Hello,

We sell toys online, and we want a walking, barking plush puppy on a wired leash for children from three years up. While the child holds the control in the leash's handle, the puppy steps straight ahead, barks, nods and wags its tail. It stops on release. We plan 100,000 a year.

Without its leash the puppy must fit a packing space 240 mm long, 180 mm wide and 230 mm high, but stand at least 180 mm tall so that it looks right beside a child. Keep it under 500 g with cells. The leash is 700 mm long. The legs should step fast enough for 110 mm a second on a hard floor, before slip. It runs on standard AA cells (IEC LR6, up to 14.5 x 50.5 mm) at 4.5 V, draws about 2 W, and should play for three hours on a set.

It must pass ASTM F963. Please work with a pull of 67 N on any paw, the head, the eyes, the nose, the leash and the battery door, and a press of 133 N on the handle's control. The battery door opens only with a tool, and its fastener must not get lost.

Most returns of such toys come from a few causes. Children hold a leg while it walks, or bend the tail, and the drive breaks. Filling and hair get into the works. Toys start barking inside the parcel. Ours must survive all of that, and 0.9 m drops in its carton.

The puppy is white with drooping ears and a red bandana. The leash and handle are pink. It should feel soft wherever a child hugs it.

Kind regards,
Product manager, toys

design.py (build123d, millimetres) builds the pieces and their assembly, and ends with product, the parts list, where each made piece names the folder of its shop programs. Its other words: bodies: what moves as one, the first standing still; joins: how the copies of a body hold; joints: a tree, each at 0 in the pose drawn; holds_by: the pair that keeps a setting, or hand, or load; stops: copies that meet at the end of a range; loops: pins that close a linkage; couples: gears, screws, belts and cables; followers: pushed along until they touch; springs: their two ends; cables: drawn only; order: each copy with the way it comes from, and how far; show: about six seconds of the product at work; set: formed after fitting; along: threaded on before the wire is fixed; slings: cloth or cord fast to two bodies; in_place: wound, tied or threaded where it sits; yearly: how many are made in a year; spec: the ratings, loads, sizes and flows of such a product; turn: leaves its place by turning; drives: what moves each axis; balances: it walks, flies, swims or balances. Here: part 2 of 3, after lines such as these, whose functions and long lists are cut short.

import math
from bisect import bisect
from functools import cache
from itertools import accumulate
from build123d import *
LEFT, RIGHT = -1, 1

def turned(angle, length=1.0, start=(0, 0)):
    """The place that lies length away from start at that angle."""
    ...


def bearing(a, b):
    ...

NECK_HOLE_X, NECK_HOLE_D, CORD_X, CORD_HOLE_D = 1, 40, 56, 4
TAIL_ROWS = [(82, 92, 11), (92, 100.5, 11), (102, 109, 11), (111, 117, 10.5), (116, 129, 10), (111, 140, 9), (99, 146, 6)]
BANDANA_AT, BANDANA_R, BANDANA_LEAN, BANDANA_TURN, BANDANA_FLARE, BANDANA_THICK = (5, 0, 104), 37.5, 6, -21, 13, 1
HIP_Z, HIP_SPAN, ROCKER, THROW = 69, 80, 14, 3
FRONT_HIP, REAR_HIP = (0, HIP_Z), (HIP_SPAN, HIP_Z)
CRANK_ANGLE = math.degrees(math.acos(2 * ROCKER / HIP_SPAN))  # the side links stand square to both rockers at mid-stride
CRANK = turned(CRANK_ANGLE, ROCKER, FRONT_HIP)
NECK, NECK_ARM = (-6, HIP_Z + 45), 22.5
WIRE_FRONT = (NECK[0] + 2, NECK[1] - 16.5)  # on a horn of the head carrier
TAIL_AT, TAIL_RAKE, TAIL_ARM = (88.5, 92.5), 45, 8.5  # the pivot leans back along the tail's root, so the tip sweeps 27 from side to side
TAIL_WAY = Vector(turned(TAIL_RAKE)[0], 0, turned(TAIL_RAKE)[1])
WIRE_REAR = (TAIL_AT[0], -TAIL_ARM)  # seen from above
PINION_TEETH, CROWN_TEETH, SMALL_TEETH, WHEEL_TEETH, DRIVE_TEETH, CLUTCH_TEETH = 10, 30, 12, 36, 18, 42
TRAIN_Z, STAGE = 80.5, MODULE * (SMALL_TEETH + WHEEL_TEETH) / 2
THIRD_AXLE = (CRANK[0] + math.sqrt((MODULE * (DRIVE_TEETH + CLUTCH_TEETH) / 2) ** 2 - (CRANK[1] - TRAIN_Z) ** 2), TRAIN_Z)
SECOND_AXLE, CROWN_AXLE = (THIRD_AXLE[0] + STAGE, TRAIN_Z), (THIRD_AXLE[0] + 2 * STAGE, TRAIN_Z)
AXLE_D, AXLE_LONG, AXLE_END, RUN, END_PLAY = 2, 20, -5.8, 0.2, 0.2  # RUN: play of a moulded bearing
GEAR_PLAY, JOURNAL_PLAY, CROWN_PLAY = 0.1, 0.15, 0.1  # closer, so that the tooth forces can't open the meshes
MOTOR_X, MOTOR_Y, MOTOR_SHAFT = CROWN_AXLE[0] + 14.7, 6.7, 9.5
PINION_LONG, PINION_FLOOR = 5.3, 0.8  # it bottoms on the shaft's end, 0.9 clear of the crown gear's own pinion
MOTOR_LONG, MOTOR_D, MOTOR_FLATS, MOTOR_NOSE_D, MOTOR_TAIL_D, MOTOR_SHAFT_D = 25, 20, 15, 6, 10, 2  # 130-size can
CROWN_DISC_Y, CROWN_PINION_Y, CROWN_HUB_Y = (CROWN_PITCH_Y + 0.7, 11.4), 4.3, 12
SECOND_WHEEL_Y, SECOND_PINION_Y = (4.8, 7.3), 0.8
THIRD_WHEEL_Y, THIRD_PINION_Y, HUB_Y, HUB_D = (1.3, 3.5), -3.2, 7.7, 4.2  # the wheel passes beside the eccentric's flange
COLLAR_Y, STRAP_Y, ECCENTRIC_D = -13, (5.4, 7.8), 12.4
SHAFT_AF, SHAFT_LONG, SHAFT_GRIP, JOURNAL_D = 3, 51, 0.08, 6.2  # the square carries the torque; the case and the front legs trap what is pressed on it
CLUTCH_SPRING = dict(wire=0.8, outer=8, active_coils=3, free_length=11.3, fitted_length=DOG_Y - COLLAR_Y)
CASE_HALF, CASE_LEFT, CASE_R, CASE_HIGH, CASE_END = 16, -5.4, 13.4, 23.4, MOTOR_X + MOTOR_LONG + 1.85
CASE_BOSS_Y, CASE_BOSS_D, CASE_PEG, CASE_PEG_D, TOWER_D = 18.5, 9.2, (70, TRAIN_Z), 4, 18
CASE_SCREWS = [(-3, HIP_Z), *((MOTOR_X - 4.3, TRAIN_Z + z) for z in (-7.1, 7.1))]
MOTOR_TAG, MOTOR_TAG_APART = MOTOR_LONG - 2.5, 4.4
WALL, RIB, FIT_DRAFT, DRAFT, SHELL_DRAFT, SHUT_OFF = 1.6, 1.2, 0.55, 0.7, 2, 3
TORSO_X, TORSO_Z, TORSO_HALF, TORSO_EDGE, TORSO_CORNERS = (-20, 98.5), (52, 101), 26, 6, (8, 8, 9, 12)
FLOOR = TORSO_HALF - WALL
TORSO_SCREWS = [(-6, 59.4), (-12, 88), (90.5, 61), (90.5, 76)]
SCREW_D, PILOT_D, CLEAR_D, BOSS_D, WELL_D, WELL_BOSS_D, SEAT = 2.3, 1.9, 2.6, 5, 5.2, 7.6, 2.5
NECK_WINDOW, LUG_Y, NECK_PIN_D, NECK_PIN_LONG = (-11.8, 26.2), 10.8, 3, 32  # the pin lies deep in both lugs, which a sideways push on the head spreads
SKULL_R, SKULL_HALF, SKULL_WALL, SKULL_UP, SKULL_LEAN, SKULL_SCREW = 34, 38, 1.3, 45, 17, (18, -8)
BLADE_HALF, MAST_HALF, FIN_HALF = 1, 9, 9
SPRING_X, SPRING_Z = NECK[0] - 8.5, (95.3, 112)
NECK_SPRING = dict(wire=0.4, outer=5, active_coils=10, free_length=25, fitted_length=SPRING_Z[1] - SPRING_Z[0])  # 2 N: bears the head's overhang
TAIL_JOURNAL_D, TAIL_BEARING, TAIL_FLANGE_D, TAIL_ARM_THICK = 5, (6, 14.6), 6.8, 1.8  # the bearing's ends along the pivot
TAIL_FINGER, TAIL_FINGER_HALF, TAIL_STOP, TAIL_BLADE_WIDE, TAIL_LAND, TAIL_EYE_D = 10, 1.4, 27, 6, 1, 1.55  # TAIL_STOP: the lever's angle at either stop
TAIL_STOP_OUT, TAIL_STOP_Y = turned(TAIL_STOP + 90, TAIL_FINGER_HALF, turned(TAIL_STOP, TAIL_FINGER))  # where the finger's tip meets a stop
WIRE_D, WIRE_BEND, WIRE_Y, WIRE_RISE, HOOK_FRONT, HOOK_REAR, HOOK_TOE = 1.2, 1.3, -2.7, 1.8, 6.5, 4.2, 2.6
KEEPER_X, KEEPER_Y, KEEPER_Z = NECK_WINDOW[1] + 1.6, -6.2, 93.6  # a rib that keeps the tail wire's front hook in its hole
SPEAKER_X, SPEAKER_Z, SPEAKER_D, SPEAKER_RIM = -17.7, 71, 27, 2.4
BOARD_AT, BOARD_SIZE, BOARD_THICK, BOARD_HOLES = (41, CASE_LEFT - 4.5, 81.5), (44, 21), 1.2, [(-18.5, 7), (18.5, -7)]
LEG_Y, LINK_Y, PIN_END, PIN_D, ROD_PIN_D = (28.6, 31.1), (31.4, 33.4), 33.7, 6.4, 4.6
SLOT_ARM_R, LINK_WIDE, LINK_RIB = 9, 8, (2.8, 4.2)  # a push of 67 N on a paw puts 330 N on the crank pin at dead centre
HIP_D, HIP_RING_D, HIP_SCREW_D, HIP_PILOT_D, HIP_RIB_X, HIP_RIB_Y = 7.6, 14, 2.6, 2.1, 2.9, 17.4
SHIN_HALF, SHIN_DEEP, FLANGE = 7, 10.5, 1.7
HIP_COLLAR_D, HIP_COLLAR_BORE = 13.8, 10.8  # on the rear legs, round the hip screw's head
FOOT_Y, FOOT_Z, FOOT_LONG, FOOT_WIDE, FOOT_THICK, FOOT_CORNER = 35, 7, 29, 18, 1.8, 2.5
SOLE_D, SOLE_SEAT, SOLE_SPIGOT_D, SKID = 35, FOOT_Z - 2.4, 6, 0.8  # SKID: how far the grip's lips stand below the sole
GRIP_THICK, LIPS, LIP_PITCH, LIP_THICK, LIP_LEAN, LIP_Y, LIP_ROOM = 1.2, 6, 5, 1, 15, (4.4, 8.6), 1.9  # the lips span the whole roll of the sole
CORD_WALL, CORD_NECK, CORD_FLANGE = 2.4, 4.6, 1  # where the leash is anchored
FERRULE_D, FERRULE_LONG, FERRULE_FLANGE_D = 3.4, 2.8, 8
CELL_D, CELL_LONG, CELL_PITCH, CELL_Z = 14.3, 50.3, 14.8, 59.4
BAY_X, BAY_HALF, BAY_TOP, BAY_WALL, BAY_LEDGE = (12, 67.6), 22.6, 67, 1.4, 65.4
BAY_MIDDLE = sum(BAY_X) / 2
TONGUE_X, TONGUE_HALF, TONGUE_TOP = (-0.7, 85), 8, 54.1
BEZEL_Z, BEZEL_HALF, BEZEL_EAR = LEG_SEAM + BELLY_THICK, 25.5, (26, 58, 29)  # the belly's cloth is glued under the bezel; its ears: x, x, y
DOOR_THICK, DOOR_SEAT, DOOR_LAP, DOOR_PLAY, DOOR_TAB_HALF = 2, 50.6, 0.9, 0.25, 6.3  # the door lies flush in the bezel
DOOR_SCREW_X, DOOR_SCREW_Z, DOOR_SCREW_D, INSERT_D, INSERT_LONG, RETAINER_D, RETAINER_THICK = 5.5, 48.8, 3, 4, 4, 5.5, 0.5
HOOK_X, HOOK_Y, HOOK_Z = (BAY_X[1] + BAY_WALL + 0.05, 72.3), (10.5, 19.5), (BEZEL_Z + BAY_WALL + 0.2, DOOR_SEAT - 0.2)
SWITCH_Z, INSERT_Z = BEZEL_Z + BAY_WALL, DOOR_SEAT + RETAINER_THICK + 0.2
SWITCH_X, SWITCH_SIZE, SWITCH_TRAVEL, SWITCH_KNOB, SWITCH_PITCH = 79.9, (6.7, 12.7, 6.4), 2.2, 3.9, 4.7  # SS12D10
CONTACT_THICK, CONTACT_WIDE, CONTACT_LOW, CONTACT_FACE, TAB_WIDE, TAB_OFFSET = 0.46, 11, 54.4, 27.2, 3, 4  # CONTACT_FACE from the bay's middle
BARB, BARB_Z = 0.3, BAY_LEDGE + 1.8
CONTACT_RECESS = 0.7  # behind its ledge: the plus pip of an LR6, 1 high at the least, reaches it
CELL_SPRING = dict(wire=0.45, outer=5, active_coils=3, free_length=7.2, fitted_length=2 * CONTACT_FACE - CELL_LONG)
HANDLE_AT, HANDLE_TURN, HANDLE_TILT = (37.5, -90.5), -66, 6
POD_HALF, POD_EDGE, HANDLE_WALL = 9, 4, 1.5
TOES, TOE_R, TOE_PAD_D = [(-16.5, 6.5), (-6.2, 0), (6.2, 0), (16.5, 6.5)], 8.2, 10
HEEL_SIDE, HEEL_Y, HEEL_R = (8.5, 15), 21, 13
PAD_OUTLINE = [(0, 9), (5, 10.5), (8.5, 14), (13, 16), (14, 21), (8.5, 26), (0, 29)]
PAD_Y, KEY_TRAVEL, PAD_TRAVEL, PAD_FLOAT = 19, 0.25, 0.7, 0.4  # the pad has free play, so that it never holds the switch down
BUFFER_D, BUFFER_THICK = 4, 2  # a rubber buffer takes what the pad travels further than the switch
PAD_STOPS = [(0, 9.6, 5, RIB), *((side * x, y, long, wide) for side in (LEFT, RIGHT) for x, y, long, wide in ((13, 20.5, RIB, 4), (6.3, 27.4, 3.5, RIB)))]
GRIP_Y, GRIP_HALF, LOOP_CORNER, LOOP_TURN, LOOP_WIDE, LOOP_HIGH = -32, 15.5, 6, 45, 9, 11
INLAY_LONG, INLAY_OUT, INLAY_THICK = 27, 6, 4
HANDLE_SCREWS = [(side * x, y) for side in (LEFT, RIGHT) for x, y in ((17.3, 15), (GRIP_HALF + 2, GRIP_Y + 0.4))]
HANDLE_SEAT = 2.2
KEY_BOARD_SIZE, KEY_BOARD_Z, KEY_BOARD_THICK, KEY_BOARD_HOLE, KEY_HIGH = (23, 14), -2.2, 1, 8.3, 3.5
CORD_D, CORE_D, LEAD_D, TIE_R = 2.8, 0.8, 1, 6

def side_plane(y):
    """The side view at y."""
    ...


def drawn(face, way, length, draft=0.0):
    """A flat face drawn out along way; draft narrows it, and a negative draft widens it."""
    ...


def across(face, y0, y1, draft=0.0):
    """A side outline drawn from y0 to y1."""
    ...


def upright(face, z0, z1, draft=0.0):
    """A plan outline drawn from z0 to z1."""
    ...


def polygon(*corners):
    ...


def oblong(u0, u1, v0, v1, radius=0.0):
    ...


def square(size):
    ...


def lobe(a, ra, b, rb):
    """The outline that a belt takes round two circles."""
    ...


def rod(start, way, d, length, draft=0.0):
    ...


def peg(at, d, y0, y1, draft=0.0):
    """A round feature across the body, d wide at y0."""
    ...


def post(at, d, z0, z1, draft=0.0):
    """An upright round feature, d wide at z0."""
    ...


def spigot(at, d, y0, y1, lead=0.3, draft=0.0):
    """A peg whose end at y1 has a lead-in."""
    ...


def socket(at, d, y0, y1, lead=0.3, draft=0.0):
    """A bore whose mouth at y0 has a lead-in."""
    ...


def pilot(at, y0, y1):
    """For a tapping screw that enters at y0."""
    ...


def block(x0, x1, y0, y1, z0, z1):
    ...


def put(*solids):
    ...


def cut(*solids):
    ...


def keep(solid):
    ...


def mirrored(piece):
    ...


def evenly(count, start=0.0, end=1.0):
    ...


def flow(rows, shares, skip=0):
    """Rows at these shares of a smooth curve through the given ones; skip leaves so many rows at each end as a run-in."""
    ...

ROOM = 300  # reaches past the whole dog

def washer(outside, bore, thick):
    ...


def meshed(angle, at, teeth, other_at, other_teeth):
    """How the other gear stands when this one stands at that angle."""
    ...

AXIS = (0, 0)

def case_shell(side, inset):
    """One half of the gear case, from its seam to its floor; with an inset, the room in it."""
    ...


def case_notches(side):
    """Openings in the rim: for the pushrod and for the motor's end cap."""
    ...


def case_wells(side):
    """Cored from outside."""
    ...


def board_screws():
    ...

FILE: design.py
def gear_case(side):
    outside = CASE_HALF if side == RIGHT else CASE_LEFT
    floor, inner_left = outside - side * WALL, CASE_LEFT + WALL
    gear_ends = {RIGHT: (HUB_Y, HUB_Y, CROWN_HUB_Y + CROWN_PLAY - END_PLAY), LEFT: (THIRD_PINION_Y, SECOND_PINION_Y, CROWN_PINION_Y)}[side]
    with BuildPart() as case:
        put(case_shell(side, 0))
        cut(case_shell(side, WALL))
        # motor cradle
        put(across(oblong(MOTOR_X - 1.5, MOTOR_X - 0.1, TRAIN_Z - 10.6, TRAIN_Z + 10.6), floor, MOTOR_Y, FIT_DRAFT))
        cut(rod((MOTOR_X - 1.6, MOTOR_Y, TRAIN_Z), (1, 0, 0), MOTOR_NOSE_D + 0.1, 2), *case_notches(side))
        if side == LEFT:
            put(*(across(oblong(MOTOR_X + 3, MOTOR_X + 19, z - RIB / 2, z + RIB / 2), floor, MOTOR_Y - MOTOR_FLATS / 2 - 0.1) for z in (TRAIN_Z - 4.5, TRAIN_Z + 4.5)))
            cut(across(oblong(MOTOR_X + MOTOR_TAG - 2.5, MOTOR_X + MOTOR_TAG + 1.8, TRAIN_Z - 3.6, TRAIN_Z + 3.6, 0.5), floor, outside))  # for the motor's leads
        # main bearing, and the peg that keeps the case from turning about it
        put(spigot(CRANK, CASE_BOSS_D, side * (CASE_HALF - 1), side * CASE_BOSS_Y), spigot(CASE_PEG, CASE_PEG_D, outside, outside + side * 2.5))
        mouth = STRAP_Y[1] + 0.3 if side == RIGHT else WALL - CASE_HALF
        if side == RIGHT:
            put(peg(CRANK, CASE_BOSS_D + 0.4, floor, mouth, DRAFT))
        cut(socket(CRANK, JOURNAL_D + JOURNAL_PLAY, mouth, side * CASE_BOSS_Y, draft=FIT_DRAFT))
        # axle seats
        for at, end in zip((THIRD_AXLE, SECOND_AXLE, CROWN_AXLE), gear_ends):
            put(peg(at, 4.4, floor, end + side * END_PLAY, DRAFT))
            if side == LEFT:
                put(peg(at, 4.6, outside, outside - 1.8))
            cut(socket(at, AXLE_D + 0.04, end + side * END_PLAY, AXLE_END if side == LEFT else AXLE_END + AXLE_LONG + 0.4))
        if side == RIGHT:  # two bosses are tied into their corners
            put(*(across(oblong(x - BOSS_D / 2, MOTOR_X - 1, *sorted((z, TRAIN_Z + math.copysign(CASE_HIGH / 2 - 1, z - TRAIN_Z)))), floor, MOTOR_Y, FIT_DRAFT) for x, z in CASE_SCREWS[1:]))
        else:  # posts for the sound board
            put(*(peg(at, BOSS_D, outside, BOARD_AT[1], DRAFT) for at in board_screws()))
            cut(*(pilot(at, BOARD_AT[1], outside + WALL / 2) for at in board_screws()))
        # screw bosses of the right half stand in rings of the left
        for at in CASE_SCREWS:
            if side == RIGHT:
                put(spigot(at, BOSS_D + 0.2, floor, inner_left, draft=FIT_DRAFT))
                cut(pilot(at, inner_left, 4))
            else:
                put(peg(at, 7.2, floor, floor + 1.4))
                cut(socket(at, BOSS_D + (0 if at == CASE_SCREWS[0] else RUN), floor + 1.4, floor), peg(at, CLEAR_D, outside, floor))
        cut(*case_wells(side))
    return case.part


def make_gear_case_left():
    return gear_case(LEFT)


def make_gear_case_right():
    return gear_case(RIGHT)


# ================================================================ torso
@cache
def torso_shell(side, inset):
    """One half of the torso, from the middle plane outward; with an inset, the room in it."""
    (x0, x1), (z0, z1) = TORSO_X, TORSO_Z
    corners = [(x0 + inset, z0 + inset), (x1 - inset, z0 + inset), (x1 - inset, z1 - inset), (x0 + inset, z1 - inset)]
    outline = polygon(*corners)
    for corner, radius in zip(corners, TORSO_CORNERS):
        outline = outline.fillet_2d(radius - inset, [outline.vertices().sort_by_distance(corner)[0]])
    shell = across(outline, 0, side * (TORSO_HALF - inset), SHELL_DRAFT)
    return shell.fillet(TORSO_EDGE - inset, shell.faces().sort_by(Axis.Y)[-(side == RIGHT)].edges())


def neck_lug_outline():
    return lobe((NECK[0] + 1, TORSO_Z[1] - 1), 5.9, NECK, 5).intersect(oblong(-ROOM, ROOM, TORSO_Z[1] - 1.6, ROOM))[0]


def lug_gusset(side):
    top, lug = TORSO_Z[1], side * (LUG_Y + 2)
    with BuildPart() as gusset:
        put(across(oblong(-HIP_RIB_X - 0.8, 0.8 - HIP_RIB_X, top - 1.6, NECK[1]), lug, lug + side * 6, DRAFT))
        keep(drawn(Plane.YZ.offset(-10) * polygon((lug, top - 1.6), (lug + side * 6, top - 1.6), (lug, NECK[1] - 3)), (1, 0, 0), 10))
    return gusset.part


def cord_pad(side):
    """The back is thicker round the leash, which bears a pull of 70 N."""
    return across(oblong(CORD_X - 18, CORD_X + 18, TORSO_Z[1] - 1.2, TORSO_Z[1] - WALL + CORD_WALL), 0, side * 18, 1)


def torso_notches(side):
    """Openings in the rim: neck, neck spring, leash, tail, battery box and speaker grille."""
    top, bottom = TORSO_Z[1], TORSO_Z[0]
    return [across(oblong(*NECK_WINDOW, top - 4, top + 1), 0, side * LUG_Y, SHUT_OFF),
            post((SPRING_X, 0), NECK_SPRING["outer"] + 2, SPRING_Z[0], top + 1),
            across(oblong(CORD_X - CORD_NECK / 2 - 0.2, CORD_X + CORD_NECK / 2 + 0.2, top - 3, top + 2), 0, side * (CORD_NECK / 2 + 0.1), SHUT_OFF),
            tail_round(TAIL_JOURNAL_D + RUN, TAIL_BEARING[0] - 1, TAIL_BEARING[1] + 1),
            across(oblong(TONGUE_X[0] - 0.7, TONGUE_X[1] + 0.7, bottom - 1, bottom + 3), 0, side * (TONGUE_HALF + 0.2), SHUT_OFF),
            across(oblong(BAY_X[0] - BAY_WALL - 1.6, BAY_X[1] + BAY_WALL + 1.6, bottom - 2, bottom + 8.5), 0, side * (TORSO_HALF + 0.5), SHUT_OFF),
            *(across(oblong(TORSO_X[0] - 1, SPEAKER_X + 0.2, z - 1, z + 1), 0, side * (9 - abs(z - SPEAKER_Z) / 2), SHUT_OFF)
              for z in evenly(5, SPEAKER_Z - 7, SPEAKER_Z + 7))]


def torso_wells(side):
    """Cored from outside: the left ones take the screws' heads."""
    return [peg(at, WELL_D, side * (SEAT if side == LEFT else 9), side * (TORSO_HALF + 1), -DRAFT) for at in TORSO_SCREWS]


def on_tail_pivot(along, beside=0.0):
    """A place so far along the tail's pivot, and so far behind it."""
    return turned(TAIL_RAKE - 90, beside, turned(TAIL_RAKE, along, TAIL_AT))


def tail_round(d, start, end):
    x, z = on_tail_pivot(start)
    return rod((x, 0, z), TAIL_WAY, d, end - start)


def tail_boss(side):
    """Half of the tail's bearing, on the rump's upper corner."""
    with BuildPart() as boss:
        put(tail_round(TAIL_JOURNAL_D + 2 * WALL, TAIL_BEARING[0] + 1, TAIL_BEARING[1]))
        keep(block(-ROOM, ROOM, 0, side * ROOM, 0, ROOM))
    return boss.part


def torso_half(side):
    floor, deep = side * FLOOR, side * (FLOOR + 0.8)
    case_face = CASE_HALF if side == RIGHT else CASE_LEFT
    with BuildPart() as inside:
        for at in TORSO_SCREWS:
            put(peg(at, WELL_BOSS_D, 0 if side == LEFT else 7.6, deep, -DRAFT))
        put(peg(CRANK, CASE_BOSS_D + 2.6, side * (CASE_HALF + 0.1), deep, -DRAFT), peg(CASE_PEG, CASE_PEG_D + 2.5, case_face + side * 0.1, deep, -DRAFT))
        stop_x, stop_z = on_tail_pivot(0, TAIL_STOP_OUT)
        ribs = [(polygon(*(on_tail_pivot(TAIL_BEARING[0] - 0.2 + s, t) for s, t in ((0, -7), (0, 7), (4, 7), (4, -7)))), 0),  # the tail's thrust face
                (oblong(stop_x - 1.4, TORSO_X[1], stop_z - WALL / 2, stop_z + WALL / 2), TAIL_STOP_Y),  # stops the tail lever when the tail is bent aside
                (oblong(TORSO_X[0], SPRING_X + 3.5, SPRING_Z[0] - 1.4, SPRING_Z[0] + 0.2), 0),  # the neck spring's seat
                (oblong(SPEAKER_X + SPEAKER_RIM - 0.1, SPEAKER_X + SPEAKER_RIM + 1.4, SPEAKER_Z - 10, SPEAKER_Z + 10), 8.5),
                *((oblong(TORSO_X[0], SPEAKER_X + SPEAKER_RIM + 0.5, z - 0.7, z + 0.7), 11) for z in (SPEAKER_Z - 8.5, SPEAKER_Z + 8.5)),
                (oblong(BAY_X[0] + 6, BAY_X[1] - 6, BAY_TOP + BAY_WALL + 0.1, BAY_TOP + BAY_WALL + 1.4), 17),
                *((oblong(x - 0.7, x + 0.7, *TORSO_Z), HIP_RIB_Y) for hip in (FRONT_HIP, REAR_HIP) for x in (hip[0] - HIP_RIB_X, hip[0] + HIP_RIB_X))]
        put(*(peg(hip, 2 * HIP_RIB_X, deep, side * (FLOOR - 2), DRAFT) for hip in (FRONT_HIP, REAR_HIP)))
        put(*(across(outline, deep, side * reach, FIT_DRAFT) for outline, reach in ribs))
        if side == LEFT:
            put(across(oblong(KEEPER_X - WALL / 2, KEEPER_X + WALL / 2, KEEPER_Z, TORSO_Z[1]), deep, KEEPER_Y, FIT_DRAFT))
        keep(torso_shell(side, WALL / 2))
    with BuildPart() as half:
        put(torso_shell(side, 0))
        cut(torso_shell(side, WALL))
        put(inside.part, cord_pad(side), tail_boss(side))
        cut(*torso_notches(side))
        # lug for the neck pin
        put(across(neck_lug_outline(), side * LUG_Y, side * (LUG_Y + 3)), lug_gusset(side), peg(NECK, 6.4, side * LUG_Y, side * (NECK_PIN_LONG / 2 + 1.4), DRAFT))
        cut(socket(NECK, NECK_PIN_D + 0.05, side * LUG_Y, side * (NECK_PIN_LONG / 2 + 0.1)))
        # hips
        for hip in (FRONT_HIP, REAR_HIP):
            put(spigot(hip, HIP_D + 0.05, side * TORSO_HALF, side * LINK_Y[0], draft=FIT_DRAFT))
            cut(peg(hip, HIP_PILOT_D, side * LINK_Y[0], side * (FLOOR - 2), FIT_DRAFT))
        # seats of the gear case, and the crank's hole
        cut(socket(CRANK, CASE_BOSS_D + RUN, side * (CASE_HALF + 0.1), floor, draft=FIT_DRAFT), peg(CRANK, 7.6, floor, side * TORSO_HALF))
        cut(socket(CASE_PEG, CASE_PEG_D + 2 * RUN, case_face + side * 0.1, floor, draft=FIT_DRAFT))
        for at in TORSO_SCREWS:
            if side == LEFT:
                cut(socket(at, BOSS_D + (RUN if at == TORSO_SCREWS[0] else 2 * RUN), 0, -1), peg(at, CLEAR_D, 0, -SEAT))
            else:
                put(spigot(at, BOSS_D + 0.2, 7.6, -1, draft=DRAFT))
                cut(pilot(at, -1, 9))
        cut(*torso_wells(side))
    return half.part


def make_torso_left():
    return torso_half(LEFT)


def make_torso_right():
    return torso_half(RIGHT)


# ================================================================ legs, neck and tail
def sole_boss_window():
    return across(oblong(-1.3, 1.3, FOOT_Z - HIP_Z + FOOT_THICK + 0.4, FOOT_Z - HIP_Z + 6), -LEG_Y[0], 2.4 - FOOT_Y, 1)


def foot_corners():
    """Cut off the foot and the grip, so that they fit the round sole."""
    x, y = FOOT_LONG / 2, FOOT_WIDE / 2
    return [polygon((u * (x + 1), v * (y + 1)), (u * (x - FOOT_CORNER - 1), v * (y + 1)), (u * (x + 1), v * (y - FOOT_CORNER - 1))) for u in (-1, 1) for v in (-1, 1)]


@cache
def leg_frame(which):
    """The left leg, about its hip: a channel on a foot plate, with a broad ring that bears on the torso."""
    inner, outer, edge, sole = -LEG_Y[0], -LEG_Y[1], -LEG_Y[0] - SHIN_DEEP, FOOT_Z - HIP_Z
    flanges = drawn(Plane.YZ.offset(-30) * polygon((inner, sole), (inner, 2), (outer, 2), (edge, -4), (edge, sole)), (1, 0, 0), 60)
    with BuildPart() as leg:
        put(across(oblong(-SHIN_HALF, SHIN_HALF, sole + 0.5, 3), inner, edge, DRAFT))
        keep(flanges)
        cut(across(oblong(FLANGE - SHIN_HALF, SHIN_HALF - FLANGE, sole, 5), outer, edge - 1, -DRAFT))
        put(peg(AXIS, HIP_RING_D + 0.2, inner, outer), peg(AXIS, HIP_RING_D, inner, -TORSO_HALF - 0.2))
        put(*(across(oblong(-FOOT_LONG / 2, FOOT_LONG / 2, sole - 1, sole + FOOT_THICK), inner, side * FOOT_WIDE / 2 - FOOT_Y, FIT_DRAFT) for side in (LEFT, RIGHT)))
        cut(*(upright(corner, sole - 2, sole + FOOT_THICK + 1).moved(Pos(0, -FOOT_Y, 0)) for corner in foot_corners()))
        put(across(oblong(-2.6, 2.6, sole + 1, sole + 7.4), outer, -FOOT_Y - 2.6, DRAFT))
        cut(block(-ROOM, ROOM, -ROOM, ROOM, sole - 2, sole), sole_boss_window(), post((0, -FOOT_Y), PILOT_D, sole, sole + 6.2))
        if which == "front":  # the crank pin runs in its slot
            near, far = (turned(CRANK_ANGLE, ROCKER + k * (THROW + 0.4)) for k in (-1, 1))
            put(across(lobe(AXIS, SLOT_ARM_R + 1, far, SLOT_ARM_R), inner, outer))
            cut(across(lobe(near, (PIN_D + RUN) / 2, far, (PIN_D + RUN) / 2), inner, outer))
        else:  # the side link's post; a middle rib stands in for the flange that the link passes, and a collar carries it on round the hip
            at = turned(CRANK_ANGLE, -ROCKER)
            cut(across(oblong(-SHIN_HALF - 1, 0, at[1] - 7.1, 5), outer, edge - 1, -DRAFT))
            put(across(oblong(1, 1 + FLANGE, at[1] - 20, -5.6), outer, edge, DRAFT), peg(AXIS, HIP_COLLAR_D, outer, edge, DRAFT) & flanges)
            cut(peg(AXIS, HIP_COLLAR_BORE, outer, edge - 1, -DRAFT))
            put(across(lobe(AXIS, 5.9, at, PIN_D / 2 + 1.8), inner, outer), spigot(at, PIN_D, inner + 1.8, -PIN_END))
            cut(pilot(at, -PIN_END, inner + 1.8))
        cut(socket(AXIS, HIP_D + RUN, -TORSO_HALF - 0.2, outer))
    return leg.part


def make_front_leg_left():
    return leg_frame("front")


def make_front_leg_right():
    return mirrored(leg_frame("front"))


def make_rear_leg_left():
    return leg_frame("rear")


def make_rear_leg_right():
    return mirrored(leg_frame("rear"))


def rocker(rise):
    """All that lies above an arc about the hip, which stands that high over the floor."""
    return peg((0, HIP_Z), 2 * (HIP_Z - rise), -SOLE_D, SOLE_D)


def lip_rows(top, play=0.0, room=None):
    """The grip's lips, with their tips to the rear; with play and room, the slots that they fold in."""
    end = LIP_PITCH * (LIPS - 1) / 2
    for x in evenly(LIPS, -end, end):
        tip = HIP_Z - math.sqrt(HIP_Z ** 2 - x ** 2) - 0.2
        front, back, lean = x - LIP_THICK / 2 - play, x + LIP_THICK / 2 + (room or 0), (top - tip) * math.tan(math.radians(LIP_LEAN))
        outline = polygon((front, tip), (back, tip), (back + (0.1 if room else -lean), top), (front - lean, top))
        spans = [(0.4 - LIP_Y[0], LIP_Y[0] - 0.4)] if abs(x) > end - 1 else [LIP_Y, (-LIP_Y[1], -LIP_Y[0])]  # the inner rows stand beside the screw
        yield from (across(outline, y0 - 3 * play, y1 + 3 * play) for y0, y1 in spans)


def sole_well():
    return post(AXIS, WELL_D, SOLE_SEAT, 0, -DRAFT)


def make_sole():
    """A smooth rocker, screwed to the foot through the grip."""
    top, shoulder = FOOT_Z + FOOT_THICK, FOOT_Z - GRIP_THICK
    with BuildPart() as sole:
        put(post(AXIS, SOLE_D + 0.2, top, 0, 2))
        cut(post(AXIS, SOLE_D - 2.6, top, 0, 2).intersect(rocker(SKID + 1.8))[0])
        put(post(AXIS, 8.1, 1, shoulder, DRAFT), post(AXIS, SOLE_SPIGOT_D, shoulder, FOOT_Z))
        put(*(upright(oblong(-6, 6, y - RIB / 2, y + RIB / 2), 2, top, DRAFT) for y in (side * (FOOT_WIDE / 2 + 0.1 + RIB / 2) for side in (LEFT, RIGHT))))  # keys for the foot
        keep(rocker(SKID))
        cut(*lip_rows(shoulder, 0.1, LIP_ROOM), sole_well(), post(AXIS, CLEAR_D, 0, FOOT_Z))
    return sole.part


def make_sole_grip():
    """One-way grip. Going forward the lips fold and the foot slides on its sole; on the push they stand up against their slots and bear it."""
    with BuildPart() as grip:
        put(*lip_rows(FOOT_Z - GRIP_THICK), upright(oblong(-FOOT_LONG / 2, FOOT_LONG / 2, -FOOT_WIDE / 2, FOOT_WIDE / 2), FOOT_Z - GRIP_THICK, FOOT_Z))
        keep(rocker(0))
        cut(post(AXIS, SOLE_SPIGOT_D + RUN, 0, FOOT_Z), *(upright(corner, 0, FOOT_Z) for corner in foot_corners()))
    return grip.part


SKULL_ON_NECK = Rot(0, -SKULL_LEAN, 0) * Pos(0, 0, SKULL_UP)
SKULL_PLACE = Pos(NECK[0], 0, NECK[1]) * SKULL_ON_NECK
SKULL_BOSS, SKULL_WELL = (-SKULL_SCREW[0], SKULL_SCREW[1]), SKULL_SCREW
SKULL_SEAT = BLADE_HALF + SEAT


def skull_dome(inset):
    with BuildPart() as dome:
        with BuildSketch():
            Ellipse(SKULL_R - inset, SKULL_HALF - inset)
            add(oblong(0, ROOM, -ROOM, 0), mode=Mode.INTERSECT)
        revolve(axis=Axis.Y)
    return dome.part


def skull_notches():
    """Openings in the rim for the carrier's mast and its fin."""
    return [across(oblong(-half, half, -SKULL_R - 1, 5 - SKULL_R), 0, -deep, SHUT_OFF) for half, deep in ((MAST_HALF + 0.3, BLADE_HALF + 0.1), (BLADE_HALF + 0.5, FIN_HALF + 0.3))]


def skull_wells():
    return [peg(at, WELL_D, -y, -SKULL_HALF, -DRAFT) for at, y in ((SKULL_WELL, SKULL_SEAT), (SKULL_BOSS, 6.5))]


def make_skull_half():
    """Both halves are alike: the boss of each goes through the mast into the other's screw well."""
    with BuildPart() as tubes:
        put(*(peg(at, WELL_BOSS_D, -BLADE_HALF, -SKULL_HALF, -DRAFT) for at in (SKULL_BOSS, SKULL_WELL)))
        keep(skull_dome(SKULL_WALL / 2))
    with BuildPart() as half:
        put(skull_dome(0))
        cut(skull_dome(SKULL_WALL), *skull_notches())
        put(tubes.part, spigot(SKULL_BOSS, BOSS_D - 0.2, -BLADE_HALF, BLADE_HALF + 0.8))
        cut(pilot(SKULL_BOSS, 2, -7), socket(SKULL_WELL, BOSS_D, -BLADE_HALF, -BLADE_HALF - 1), peg(SKULL_WELL, CLEAR_D, 0, -SKULL_SEAT), *skull_wells())
    return half.part


def make_head_carrier():
    """About the neck pin."""
    pin, seat, blade = (NECK_ARM, 0), (SPRING_X - NECK[0], SPRING_Z[1] - NECK[1]), (-BLADE_HALF, BLADE_HALF)
    horn = (WIRE_FRONT[0] - NECK[0], WIRE_FRONT[1] - NECK[1])
    with BuildPart() as carrier:
        with BuildSketch(Plane(SKULL_ON_NECK * side_plane(BLADE_HALF).location)):  # the mast that the skull is screwed to
            add(oblong(-MAST_HALF, MAST_HALF, 3 - SKULL_UP, SKULL_SCREW[1]))
            add(lobe(SKULL_BOSS, 5.5, SKULL_WELL, 5.5))
            with Locations(SKULL_BOSS, SKULL_WELL):
                Circle(BOSS_D / 2, mode=Mode.SUBTRACT)
        extrude(amount=2 * BLADE_HALF)
        put(across(lobe(AXIS, 4.5, pin, 3.8), *blade), across(polygon((seat[0] - 3, seat[1]), (0, seat[1]), (NECK_ARM, 3), (7, 10), (-13, 4)), *blade))
        for side in (LEFT, RIGHT):
            put(SKULL_ON_NECK * across(oblong(-1.2, 1.2, 2 - SKULL_UP, SKULL_SCREW[1] - 6), 0, side * FIN_HALF, 1.5))
            put(peg(AXIS, 7, 0, side * (LUG_Y - END_PLAY), DRAFT), across(oblong(seat[0] - 3, -2, seat[1], seat[1] + WALL), 0, side * 3))
        put(across(lobe(AXIS, 4.2, horn, 2.3), *blade))  # for the tail wire
        cut(socket(horn, WIRE_D + RUN, *blade))
        put(across(lobe(AXIS, 3.4, pin, 3.7), BLADE_HALF, BLADE_HALF + 1.8))  # against the pushrod's twist
        put(rod((seat[0], 0, seat[1]), (0, 0, -1), 3.4, 2.5, 8))  # the spring's peg
        put(peg(pin, 6.6, 1, STRAP_Y[0] - END_PLAY, DRAFT), spigot(pin, ROD_PIN_D, STRAP_Y[0] - END_PLAY, STRAP_Y[1] + END_PLAY))
        cut(*(socket(AXIS, NECK_PIN_D + RUN + 0.1, side * (LUG_Y - END_PLAY), 0, draft=FIT_DRAFT) for side in (LEFT, RIGHT)), pilot(pin, STRAP_Y[1] + END_PLAY, -BLADE_HALF))
    return carrier.part


@cache
def tail_core():
    """The blade in the tail's filling: broad across the dog, to carry the wag, and thin enough to be bent flat. Its end is blunt."""
    spine = flow([on_tail_pivot(TAIL_BEARING[1] + 1), on_tail_pivot(TAIL_BEARING[1] + 9), *(row[:2] for row in TAIL_ROWS[3:-1])], evenly(9))
    ways = [bearing(spine[max(k - 1, 0)], spine[min(k + 1, 8)]) for k in range(9)]
    back, front = ([turned(way + hand * 90, 1.2 - k / 40, p) for k, (p, way) in enumerate(zip(spine, ways))] for hand in (-1, 1))
    outline = Wire([Edge.make_spline(back), Edge.make_three_point_arc(back[-1], turned(ways[-1], 1, spine[-1]), front[-1]), Edge.make_spline(front), Edge.make_line(front[0], back[0])])
    return across(Face(outline), -TAIL_BLADE_WIDE / 2, TAIL_BLADE_WIDE / 2)


def tail_eye():
    """A short land, flared below it, for the arm tilts by 16 degrees on the wire's hook."""
    land = TAIL_AT[1] - TAIL_LAND / 2
    return post(WIRE_REAR, TAIL_EYE_D, land + TAIL_LAND + 0.1, land).fuse(post(WIRE_REAR, TAIL_EYE_D, land, land + TAIL_LAND - TAIL_ARM_THICK - 0.1, -20))


def make_tail_lever():
    """A journal between two flanges, with an arm for the wire and a finger that runs between the torso's stops."""
    (x, z), (inner, outer) = TAIL_AT, TAIL_BEARING
    with BuildPart() as lever:
        put(tail_round(TAIL_JOURNAL_D, -2.4, outer + 1), tail_core())
        put(tail_round(TAIL_FLANGE_D, inner - END_PLAY - 1.4, inner - END_PLAY), tail_round(TAIL_FLANGE_D, outer + END_PLAY, outer + END_PLAY + 1.4))
        put(across(oblong(x - 2.4, x + 2.4, z + TAIL_LAND / 2 - TAIL_ARM_THICK - 0.08, z + TAIL_LAND / 2 + 0.08), 0, -TAIL_ARM - 2.4, FIT_DRAFT))
        put(across(lobe(TAIL_AT, 2, on_tail_pivot(0, TAIL_FINGER - 1.2), 1.2), -TAIL_FINGER_HALF, TAIL_FINGER_HALF))
        cut(tail_eye())
    return lever.part


def tail_wire_corners(toe=True):
    """A plain hook across the head carrier's horn, the long run, and a hook down through the tail lever's arm.
    That hook goes in straight, and its toe is bent over after fitting."""
    (x, z), top = WIRE_FRONT, TAIL_AT[1] + WIRE_RISE
    heel = Vector(*WIRE_REAR, top - HOOK_REAR)
    end = [heel, heel - Vector(HOOK_TOE, 0, 0)] if toe else [heel - Vector(0, 0, HOOK_TOE - WIRE_BEND * (2 - math.pi / 2))]
    return [Vector(x, WIRE_Y + HOOK_FRONT, z), Vector(x, WIRE_Y, z), Vector(*WIRE_REAR, top), *end]


def bent_wire(corners):
    with BuildPart() as wire:
        with BuildLine() as path:
            FilletPolyline(*corners, radius=WIRE_BEND)
        with BuildSketch(Plane(corners[0], z_dir=corners[1] - corners[0])):
            Circle(WIRE_D / 2)
        sweep(path=path.line)
    return wire.part


def make_tail_wire():
    return bent_wire(tail_wire_corners())

def coil(sizes):
    with BuildPart() as spring:
        put(post(AXIS, sizes["outer"], 0, sizes["fitted_length"]))
        cut(post(AXIS, sizes["outer"] - 2 * sizes["wire"], 0, sizes["fitted_length"]))
    return spring.part


def make_clutch_spring():
    return coil(CLUTCH_SPRING)


def make_neck_spring():
    return coil(NECK_SPRING)


def make_cell_spring():
    return coil(CELL_SPRING)


# ================================================================ battery bay
BAY_ENDS = [Pos(BAY_MIDDLE, 0, 0) * Rot(0, 0, angle) for angle in (0, 180)]  # rear, front
TABS = (-CELL_PITCH, 0, CELL_PITCH + TAB_OFFSET)  # two of the bridge, one of the terminal


def bay_room():
    return upright(oblong(*BAY_X, -BAY_HALF, BAY_HALF, 0.8), DOOR_SEAT, BAY_TOP, FIT_DRAFT)


def door_outline(grow=0.0):
    """The door with the tab for its screw."""
    lap = DOOR_LAP - DOOR_PLAY + grow
    plate = oblong(BAY_X[0] - lap, BAY_X[1] + lap, -BAY_HALF - lap, BAY_HALF + lap, 0.8 + lap)
    return plate.fuse(oblong(DOOR_SCREW_X - 4.5 - grow, BAY_MIDDLE, -DOOR_TAB_HALF - grow, DOOR_TAB_HALF + grow, 2 + grow)).face()


def door_recess():
    """With the windows that the door's hooks go through."""
    return [upright(door_outline(DOOR_PLAY + 0.04), BEZEL_Z, DOOR_SEAT, FIT_DRAFT),
            *(block(BAY_X[1], HOOK_X[0], side * (HOOK_Y[0] - 0.3), side * (HOOK_Y[1] + 0.3), BEZEL_Z, DOOR_SEAT) for side in (LEFT, RIGHT))]


def make_battery_box():
    roof, plate, skirt = BAY_TOP + BAY_WALL, BEZEL_Z + BAY_WALL, DOOR_LAP + BAY_WALL
    sx, sy, sz = SWITCH_SIZE
    inside, switch_end = sy / 2 + 0.1, SWITCH_X + sx / 2 + 0.1
    with BuildPart() as box:
        put(upright(oblong(*TONGUE_X, -BEZEL_HALF, BEZEL_HALF, 3), BEZEL_Z, plate), upright(oblong(*BEZEL_EAR[:2], -BEZEL_EAR[2], BEZEL_EAR[2], 2), BEZEL_Z, plate))
        put(upright(oblong(BAY_X[0] - skirt, BAY_X[1] + skirt, -BAY_HALF - skirt, BAY_HALF + skirt, 3), plate, TORSO_Z[0] - 0.2, FIT_DRAFT))
        cut(*(block(HOOK_X[0], HOOK_X[1], side * (HOOK_Y[0] - 0.3), side * (HOOK_Y[1] + 0.3), plate, TORSO_Z[0]) for side in (LEFT, RIGHT)))
        put(upright(oblong(*TONGUE_X, -TONGUE_HALF, TONGUE_HALF), plate, TONGUE_TOP, FIT_DRAFT))
        cut(upright(oblong(TONGUE_X[0] + BAY_WALL, BAY_X[0], -inside, inside), DOOR_SEAT + BAY_WALL, TONGUE_TOP))
        cut(*(upright(oblong(x0, x1, -inside, inside), plate, TONGUE_TOP, -FIT_DRAFT) for x0, x1 in ((BAY_X[1] + skirt, switch_end - sx - 0.2 - RIB), (switch_end - sx - 0.2, switch_end))))
        put(upright(oblong(BAY_X[0] - BAY_WALL, BAY_X[1] + BAY_WALL, -BAY_HALF - BAY_WALL, BAY_HALF + BAY_WALL, 2.2), DOOR_SEAT, roof, FIT_DRAFT))
        for x, way in zip(TONGUE_X, (-1, 1)):  # ledges that lie on the torso's floor
            put(block(x - way * BAY_WALL, x + way * 2.2, -TONGUE_HALF + 0.1, TONGUE_HALF - 0.1, TONGUE_TOP, TONGUE_TOP + BAY_WALL))
        cut(bay_room(), *door_recess())
        for y in (-CELL_PITCH / 2, CELL_PITCH / 2):  # ribs between the cells
            put(upright(oblong(BAY_X[0] + 9, BAY_X[1] - 9, y - 0.9, y + 0.9), BAY_TOP, BAY_TOP - 4, 5))
        for x, side in ((x, side) for x in (BAY_X[0] + 8, BAY_X[1] - 8) for side in (LEFT, RIGHT)):  # ribs that steady the outer cells
            put(upright(oblong(x - RIB / 2, x + RIB / 2, side * BAY_HALF - 0.55, side * BAY_HALF + 0.55), BAY_TOP, CELL_Z - 3, FIT_DRAFT))
        for end in BAY_ENDS:  # a ledge with slots for the contacts' tabs
            put(end * block(CONTACT_FACE - CONTACT_RECESS, CONTACT_FACE + 1, -BAY_HALF - 0.2, BAY_HALF + 0.2, BAY_LEDGE, BAY_TOP))
            cut(*(end * block(CONTACT_FACE, CONTACT_FACE + CONTACT_THICK, y - TAB_WIDE / 2 + 0.04, y + TAB_WIDE / 2 - 0.04, BAY_LEDGE, roof) for y in TABS))
            cut(*(end * block(CONTACT_FACE - CONTACT_RECESS + 0.4, CONTACT_FACE + 1, y - TAB_WIDE / 2 - 0.8, y + TAB_WIDE / 2 + 0.8, BARB_Z, roof) for y in TABS))  # for their barbs
        put(post((DOOR_SCREW_X, 0), 2 * INSERT_D - 0.6, DOOR_SEAT, INSERT_Z + INSERT_LONG + 2.2, DRAFT))
        cut(post((DOOR_SCREW_X, 0), INSERT_D, INSERT_Z, INSERT_Z + INSERT_LONG + 1), post((DOOR_SCREW_X, 0), RETAINER_D + 0.4, DOOR_SEAT, INSERT_Z))
        slot_x, slot_y = SWITCH_KNOB / 2 + 0.4, (SWITCH_KNOB + SWITCH_TRAVEL) / 2 + 0.5
        cut(block(SWITCH_X - slot_x, SWITCH_X + slot_x, -slot_y, slot_y, BEZEL_Z, plate))
    return box.part


def door_hollow():
    return upright(oblong(BAY_X[0] + 0.7, BAY_X[1] - 0.7, 0.7 - BAY_HALF, BAY_HALF - 0.7, 0.8), BEZEL_Z + DOOR_THICK, DOOR_SEAT)


def make_battery_door():
    """A ribbed tray with two hooks. Three ribs bear the cells and two higher ones stand between them; a pull of 67 N bows it by 0.8."""
    floor = BEZEL_Z + DOOR_THICK
    with BuildPart() as door:
        put(upright(door_outline(), BEZEL_Z, DOOR_SEAT))
        cut(door_hollow())
        for k in range(-2, 3):
            y, top = k * CELL_PITCH / 2, TORSO_Z[0] + 0.1 + 3.4 * (k % 2)
            put(upright(oblong(BAY_X[0] + 0.4, BAY_X[1] - 0.4, y - 0.7, y + 0.7), floor, DOOR_SEAT), upright(oblong(BAY_X[0] + 2.5, BAY_X[1] - 2.5, y - 0.7, y + 0.7), DOOR_SEAT, top, DRAFT))
        put(*(block(BAY_X[1], HOOK_X[1], side * HOOK_Y[0], side * HOOK_Y[1], *HOOK_Z) for side in (LEFT, RIGHT)))
        cut(post((DOOR_SCREW_X, 0), DOOR_SCREW_D + 0.4, BEZEL_Z, DOOR_SEAT), post((DOOR_SCREW_X, 0), 6.4, BEZEL_Z, DOOR_SCREW_Z))
    return door.part


def contact_outline(which):
    """As (y, z) at the rear end of the bay; the tabs are barbed."""
    y0, y1, tabs, top = (-CELL_PITCH, 0, TABS[:2], BAY_TOP + BAY_WALL - 0.1) if which == "bridge" else (CELL_PITCH, CELL_PITCH + 1, TABS[2:], BAY_TOP + BAY_WALL + 4)
    with BuildSketch() as outline:
        add(oblong(y0 - CONTACT_WIDE / 2, y1 + CONTACT_WIDE / 2, CONTACT_LOW, BAY_LEDGE, 0.6))
        for y in tabs:
            half = TAB_WIDE / 2
            edge = [(half, BAY_LEDGE - 2), (half, BARB_Z + 0.1), (half + BARB, BARB_Z + 0.1), (half - 0.3, BARB_Z + 1), (half - 0.3, top)]
            add(polygon(*((y + u, z) for u, z in edge), *((y - u, z) for u, z in edge[::-1])))
    return outline.sketch.face()


def contact(which):
    with BuildPart() as plate:
        put(drawn(Plane.YZ.offset(CONTACT_FACE) * contact_outline(which), (1, 0, 0), CONTACT_THICK))
    return plate.part


def make_bridge_contact():
    return contact("bridge")


def make_terminal_contact():
    return contact("terminal")


def make_sound_board():
    with BuildPart() as board:
        with BuildSketch():
            RectangleRounded(*BOARD_SIZE, 1)
            with Locations(*BOARD_HOLES):
                Circle(CLEAR_D / 2, mode=Mode.SUBTRACT)
        extrude(amount=BOARD_THICK)
    return board.part


def make_cord_grommet():
    """A soft bush round the cord. Its square neck sits in the seam of the torso or of the pod, and the cord's ferrule bears on its inner flange."""
    groove = CORD_WALL / 2 + 0.1
    with BuildPart() as grommet:
        put(post(AXIS, FERRULE_FLANGE_D + 0.6, -groove - CORD_FLANGE, -groove), upright(square(CORD_NECK), -groove, groove), post(AXIS, 7, groove, groove + 1.2))
        cut(post(AXIS, CORD_D, -groove - CORD_FLANGE, groove + 1.2))
    return grommet.part


# ================================================================ leash handle
LOOP_KNEE = turned(LOOP_TURN - 90, LOOP_CORNER, (GRIP_HALF, GRIP_Y + LOOP_CORNER))
LOOP_R = LOOP_KNEE[0] / turned(LOOP_TURN)[1]
HEEL_END, PAD_UNDER = HEEL_Y + HEEL_R, POD_HALF - HANDLE_WALL


@cache
def handle_form(inset):
    """One half of the paw and its D-shaped loop, solid."""
    half = POD_HALF - inset
    pucks = [post(toe, 2 * (TOE_R - inset), 0, half, 1.5) for toe in TOES]
    heel = polygon((-HEEL_SIDE[0], HEEL_SIDE[1]), HEEL_SIDE, (0, HEEL_Y)).outer_wire().offset_2d(HEEL_R - inset)
    pucks.append(upright(Face(heel), 0, half, 1.5))
    with BuildPart() as form:
        with BuildLine() as path:
            Line((0, GRIP_Y), (GRIP_HALF, GRIP_Y))
            JernArc((GRIP_HALF, GRIP_Y), (1, 0), LOOP_CORNER, LOOP_TURN)
            JernArc(LOOP_KNEE, turned(LOOP_TURN), LOOP_R, 143 - LOOP_TURN)
        with BuildSketch(Plane.YZ):
            with Locations((GRIP_Y, 0)):
                SlotOverall(LOOP_HIGH - 2 * inset, LOOP_WIDE - 2 * inset, rotation=90)
        sweep(path=path.line)
        mirror(about=Plane.YZ)
        keep(block(-ROOM, ROOM, -ROOM, ROOM, 0, ROOM))
        put(*(puck.fillet(POD_EDGE - inset, puck.faces().sort_by(Axis.Z)[-1].edges()) for puck in pucks))
        put(block(-9, 9, 0, HEEL_Y, 0, half))
    return form.part


def pad_outline(grow=0.0):
    points = [*PAD_OUTLINE, *((-x, y) for x, y in PAD_OUTLINE[-2:0:-1])]
    wide, deep = max(x for x, _ in points), (points[6][1] - points[0][1]) / 2
    return Face(Wire([Edge.make_spline([(x * (1 + grow / wide), PAD_Y + (y - PAD_Y) * (1 + grow / deep)) for x, y in points], periodic=True)]))


def pad_body(levels):
    return Solid.make_loft([Pos(0, 0, z) * pad_outline(grow).outer_wire() for z, grow in levels])


def handle_notches():
    """Openings in the rim: for the cord's grommet and the grip inlay."""
    return [upright(oblong(-CORD_NECK / 2 - 0.2, CORD_NECK / 2 + 0.2, HEEL_END - CORD_WALL - 1, HEEL_END + 1), 0, CORD_NECK / 2 + 0.1, SHUT_OFF),
            block(-INLAY_LONG / 2 + 2.9, INLAY_LONG / 2 - 2.9, GRIP_Y + 1, GRIP_Y + LOOP_WIDE / 2 + 0.5, -1.1, 1.1)]


def pad_windows():
    """The holes that the pads show through, each with a flat seat for its flange."""
    return [*(post(toe, d, z, z + HANDLE_WALL) for toe in TOES for d, z in ((TOE_PAD_D + 0.2, PAD_UNDER), (TOE_PAD_D + 1.2, PAD_UNDER - HANDLE_WALL))),
            upright(pad_outline(0.25), PAD_UNDER, POD_HALF), upright(pad_outline(1.1), PAD_UNDER - HANDLE_WALL, PAD_UNDER)]


def handle_wells():
    return [post(at, WELL_D - 0.3, HANDLE_SEAT, POD_HALF + 1, -DRAFT) for at in HANDLE_SCREWS]


def handle_half(boss_d):
    with BuildPart() as bosses:
        put(*(post(at, boss_d, 0, POD_HALF, -DRAFT) for at in HANDLE_SCREWS))
        put(upright(oblong(-6, 6, HEEL_END - CORD_WALL, HEEL_END + 1), POD_HALF, 0, FIT_DRAFT))  # a flat seat for the leash's anchor
        keep(handle_form(HANDLE_WALL / 2))
    with BuildPart() as half:
        put(handle_form(0))
        cut(handle_form(HANDLE_WALL))
        put(bosses.part)
        cut(*handle_notches())
    return half.part


def make_handle_top():
    with BuildPart() as top:
        put(handle_half(BOSS_D - 0.4))
        for x, y in HANDLE_SCREWS:
            put(post((x, y), BOSS_D - 0.4, 0, -0.8, 5))
            cut(post((x, y), PILOT_D, -0.8, 4.4 if y < 0 else 6.5, FIT_DRAFT))
        cut(*pad_windows())
    return top.part


def make_handle_bottom():
    """Drawn as it lies in its mould, outside up."""
    with BuildPart() as bottom:
        put(handle_half(WELL_BOSS_D - 0.8))
        for x, y in HANDLE_SCREWS:
            cut(post((x, y), BOSS_D - 0.3, 0, 0.8), post((x, y), CLEAR_D, 0, HANDLE_SEAT))
        for side in (LEFT, RIGHT):  # posts for the button board
            put(post((side * KEY_BOARD_HOLE, PAD_Y), BOSS_D, POD_HALF - HANDLE_WALL, -KEY_BOARD_Z, DRAFT))
            cut(post((side * KEY_BOARD_HOLE, PAD_Y), PILOT_D, -KEY_BOARD_Z, POD_HALF - 1.1, FIT_DRAFT))
        for x, y, long, wide in PAD_STOPS:  # a fist or a foot on the pad bears on these ribs, not on the switch
            put(upright(oblong(x - long / 2 - 0.1, x + long / 2 + 0.1, y - wide / 2 - 0.1, y + wide / 2 + 0.1), POD_HALF - HANDLE_WALL / 2, PAD_TRAVEL - PAD_FLANGE[0], FIT_DRAFT))
        cut(*handle_wells())
    return bottom.part


KEY_TOP = KEY_BOARD_Z + KEY_BOARD_THICK + KEY_HIGH + 1.5
PAD_FLANGE = (PAD_UNDER - PAD_FLOAT - 1.2, PAD_UNDER - PAD_FLOAT)


def pad_hollow():
    return upright(pad_outline(-1.4), PAD_FLANGE[0], POD_HALF - 0.3)


def make_paw_button():
    with BuildPart() as pad:
        put(pad_body([(POD_HALF + 0.3, 0), (POD_HALF + 0.9, -0.35), (POD_HALF + 1.35, -1.2), (POD_HALF + 1.7, -3.2), (POD_HALF + 1.9, -6.5)]))
        put(pad_body([(PAD_FLANGE[1], 0.05), (POD_HALF + 0.3, 0)]), upright(pad_outline(0.8), *PAD_FLANGE))
        cut(pad_hollow())
        put(post((0, PAD_Y), BUFFER_D - 0.4, POD_HALF, KEY_TOP + BUFFER_THICK, DRAFT))
    return pad.part


def make_toe_pad():
    radius, shoulder = TOE_PAD_D / 2, HANDLE_WALL + 0.1
    with BuildPart() as pad:
        with BuildSketch(Plane.XZ):
            with BuildLine():
                Polyline((0, shoulder + 2.4), (0, shoulder + 0.7), (radius - 3, shoulder + 0.3), (radius - 1.4, shoulder - 1), (radius - 1.3, -1), (radius + 0.5, -1), (radius + 0.5, 0), (radius, 0), (radius, shoulder))
                TangentArc((0, shoulder + 2.4), (radius, shoulder), tangent=(1, 0))
            make_face()
        revolve(axis=Axis.Z)
    return pad.part


def make_grip_inlay():
    """A crescent on the inside of the grip; its foot is trapped between the halves."""
    face, half, neck = GRIP_Y + LOOP_WIDE / 2 + 0.05, INLAY_LONG / 2, INLAY_LONG / 2 - 3
    with BuildPart() as inlay:
        with BuildSketch(Plane.XY.offset(-INLAY_THICK / 2)):
            with BuildLine():
                ThreePointArc((-half, face + 0.5), (0, face + INLAY_OUT), (half, face + 0.5))
                Polyline((half, face + 0.5), (half, face), (-half, face), (-half, face + 0.5))
            make_face()
        extrude(amount=INLAY_THICK)
        put(block(-neck, neck, face - 2, face, -1, 1), block(-neck - 1, neck + 1, face - 3.1, face - 1.9, -1.8, 1.8))
    return inlay.part


def make_button_board():
    with BuildPart() as board:
        with BuildSketch():
            RectangleRounded(*KEY_BOARD_SIZE, 1)
            with Locations((-KEY_BOARD_HOLE, 0), (KEY_BOARD_HOLE, 0)):
                Circle(CLEAR_D / 2, mode=Mode.SUBTRACT)
        extrude(amount=KEY_BOARD_THICK)
    return board.part


# ================================================================ bought parts
def screw(length, flange=0.0, d=SCREW_D):
    """A pan-head tapping screw; with a flange, a washer-head one."""
    head, high = 0.95 * d, 0.83 * d
    rim = [(flange / 2, 0), (flange / 2, 0.6), (head, 0.6)] if flange else [(head, 0)]
    with BuildPart() as part:
        with BuildSketch(Plane.XZ):
            add(polygon((0, -length), (0.25, -length), (d / 2, 0.8 * d - length), (d / 2, 0), *rim, (head, 0.48 * d), (0.63 * d, high), (0, high)))
        revolve(axis=Axis.Z)
        cut(block(-1.1, 1.1, -0.25, 0.25, 1, high), block(-0.25, 0.25, -1.1, 1.1, 1, high))
    return part.part


def make_door_screw():
    with BuildPart() as part:
        with BuildSketch(Plane.XZ):
            add(polygon((0, -6), (1.15, -6), (DOOR_SCREW_D / 2, -5.6), (DOOR_SCREW_D / 2, 0), (2.8, 0), (2.8, 1), (1.6, 2.4), (0, 2.4)))
        revolve(axis=Axis.Z)
        cut(block(-1.4, 1.4, -0.3, 0.3, 1, 2.4), block(-0.3, 0.3, -1.4, 1.4, 1, 2.4))
    return part.part


def make_door_insert():
    with BuildPart() as insert:
        put(post(AXIS, INSERT_D, 0, -INSERT_LONG))
        cut(post(AXIS, DOOR_SCREW_D, 0, -INSERT_LONG))
    return insert.part


def make_screw_retainer():
    """It grips the thread of the door's screw, which then stays in the door."""
    return washer(RETAINER_D, DOOR_SCREW_D, RETAINER_THICK)


def make_cord_ferrule():
    """Crimped onto jacket, cores and the cord's polyester strand together; its flange is wider than the hole in the wall."""
    with BuildPart() as ferrule:
        put(post(AXIS, FERRULE_FLANGE_D, 0, -0.5), post(AXIS, FERRULE_D, 0, -FERRULE_LONG))
        cut(post(AXIS, CORD_D, 0, -FERRULE_LONG))
    return ferrule.part


def make_button_buffer():
    with BuildPart() as buffer:
        put(post(AXIS, BUFFER_D, 0, -BUFFER_THICK, 8))
    return buffer.part


def dowel(d, length):
    with BuildPart() as pin:
        put(post(AXIS, d, 0, length))
        chamfer(pin.edges().filter_by(GeomType.CIRCLE), d / 10)
    return pin.part


def make_motor():
    with BuildPart() as can:
        put(post(AXIS, MOTOR_D, 0, -MOTOR_LONG))
        keep(block(-MOTOR_D, MOTOR_D, -MOTOR_FLATS / 2, MOTOR_FLATS / 2, -MOTOR_LONG, 0))
        put(post(AXIS, MOTOR_NOSE_D, 0, 1.6), post(AXIS, MOTOR_TAIL_D, -MOTOR_LONG, -MOTOR_LONG - 2))
        put(*(block(x - 0.15, x + 0.15, -MOTOR_FLATS / 2, -MOTOR_FLATS / 2 - 2, -MOTOR_TAG - 0.8, 0.8 - MOTOR_TAG) for x in (-MOTOR_TAG_APART / 2, MOTOR_TAG_APART / 2)))
        cut(post(AXIS, MOTOR_SHAFT_D + 0.06, 1.6, -MOTOR_LONG), post(AXIS, 13, -2, 4 - MOTOR_LONG))
    return can.part


def make_motor_rotor():
    with BuildPart() as rotor:
        put(post(AXIS, MOTOR_SHAFT_D, 0.2 - MOTOR_LONG, MOTOR_SHAFT), post(AXIS, 12.4, -2.2, 4.2 - MOTOR_LONG))
    return rotor.part


def make_cell():
    with BuildPart() as cell:
        put(post(AXIS, CELL_D, 0, CELL_LONG - 1.2))
        chamfer(cell.edges().filter_by(GeomType.CIRCLE), 0.45)
        put(post(AXIS, 5.1, CELL_LONG - 1.2, CELL_LONG))
    return cell.part


def make_speaker():
    with BuildPart() as speaker:
        put(post(AXIS, SPEAKER_D, 0, SPEAKER_RIM - 0.2), post(AXIS, 14, 0, 5))
        cut(post(AXIS, SPEAKER_D - 3, 0, 1, 60))
    return speaker.part


def make_slide_switch():
    x, y, z = (size / 2 for size in SWITCH_SIZE)
    knob, run = SWITCH_KNOB / 2, SWITCH_TRAVEL / 2
    with BuildPart() as switch:
        put(block(-x, x, -y, y, 0, 2 * z), *(block(-0.65, 0.65, pin - 0.3, pin + 0.3, 2 * z, 2 * z + 4) for pin in (-SWITCH_PITCH, 0, SWITCH_PITCH)))
        cut(block(-knob - 0.05, knob + 0.05, -knob - run, knob + run, 0, 0.5), block(-2.55, 2.55, -3.5 - run, 3.5 + run, 0.5, 2.6))
    return switch.part


def make_switch_slider():
    with BuildPart() as slider:
        put(upright(square(SWITCH_KNOB), -5, 0.55), block(-2.5, 2.5, -3.5, 3.5, 0.55, 2.55))
    return slider.part


def make_tact_switch():
    with BuildPart() as switch:
        put(block(-3, 3, -3, 3, 0, KEY_HIGH))
        cut(post(AXIS, 3.6, KEY_HIGH, KEY_HIGH - 0.6), post(AXIS, 4.6, KEY_HIGH - 0.6, KEY_HIGH - 1.6 - KEY_TRAVEL))
    return switch.part


def make_tact_plunger():
    with BuildPart() as plunger:
        put(post(AXIS, 3.5, KEY_HIGH - 0.6, KEY_HIGH + 1.5), post(AXIS, 4.5, KEY_HIGH - 0.6, KEY_HIGH - 1.6))
    return plunger.part


def make_cord_tie():
    with BuildPart() as tie:
        for z in (-1.1, 0, 1.1):
            put(Pos(0, 0, z) * Solid.make_torus(TIE_R, 0.6))
    return tie.part


# ================================================================ places
def about(at, angle=0.0):
    """On a cross axis through that place, turned by that angle."""
    return Pos(at[0], 0, at[1]) * Rot(0, -angle, 0)


def facing(start, way):
    return Plane(start, z_dir=way).location


def screwed(at, y, side):
    """A screw whose head bears at y and looks to that side."""
    return facing((at[0], y, at[1]), (0, side, 0))


def spot(at, y=0.0):
    return [at[0], y, at[1]]


CLUTCH_ANGLE = CRANK_ANGLE
THIRD_ANGLE = meshed(CLUTCH_ANGLE, CRANK, CLUTCH_TEETH, THIRD_AXLE, DRIVE_TEETH)
SECOND_ANGLE = meshed(THIRD_ANGLE, THIRD_AXLE, WHEEL_TEETH, SECOND_AXLE, SMALL_TEETH)
CROWN_ANGLE = meshed(SECOND_ANGLE, SECOND_AXLE, WHEEL_TEETH, CROWN_AXLE, SMALL_TEETH)
PINION_ANGLE = 180 / PINION_TEETH + CROWN_ANGLE * CROWN_TEETH / PINION_TEETH
MOTOR_PLACE = Plane((MOTOR_X, MOTOR_Y, TRAIN_Z), x_dir=(0, 0, 1), z_dir=(-1, 0, 0)).location
PINION_PLACE = Pos(MOTOR_X - MOTOR_SHAFT - PINION_FLOOR, MOTOR_Y, TRAIN_Z) * Rot(PINION_ANGLE, 0, 0) * Rot(0, 0, -90)
BANDANA_PLACE = Pos(*BANDANA_AT) * Rot(0, -BANDANA_LEAN, 0) * Rot(0, 0, BANDANA_TURN)
BOARD_PLACE = Plane(BOARD_AT, x_dir=(1, 0, 0), z_dir=(0, -1, 0)).location
HANDLE_Z = POD_EDGE + (POD_HALF - POD_EDGE) * turned(HANDLE_TILT)[0] + (TOE_R - POD_EDGE) * turned(HANDLE_TILT)[1]  # it lies on its toes and its grip
HANDLE_PLACE = Pos(*HANDLE_AT, HANDLE_Z) * Rot(0, 0, HANDLE_TURN) * Rot(HANDLE_TILT, 0, 0)
KEY_PLACE = HANDLE_PLACE * Pos(0, PAD_Y, KEY_BOARD_Z + KEY_BOARD_THICK)
GROMMETS = [Pos(CORD_X, 0, TORSO_Z[1] - WALL + CORD_WALL / 2), HANDLE_PLACE * Pos(0, HEEL_END - CORD_WALL / 2, 0) * Rot(-90, 0, 0) * Rot(0, 0, 90)]
FERRULE_DEEP = CORD_WALL / 2 + 0.1 + CORD_FLANGE
HIPS = [("front", FRONT_HIP), ("rear", REAR_HIP)]
SOLES = [Pos(hip[0], side * FOOT_Y, 0) for _, hip in HIPS for side in (LEFT, RIGHT)]
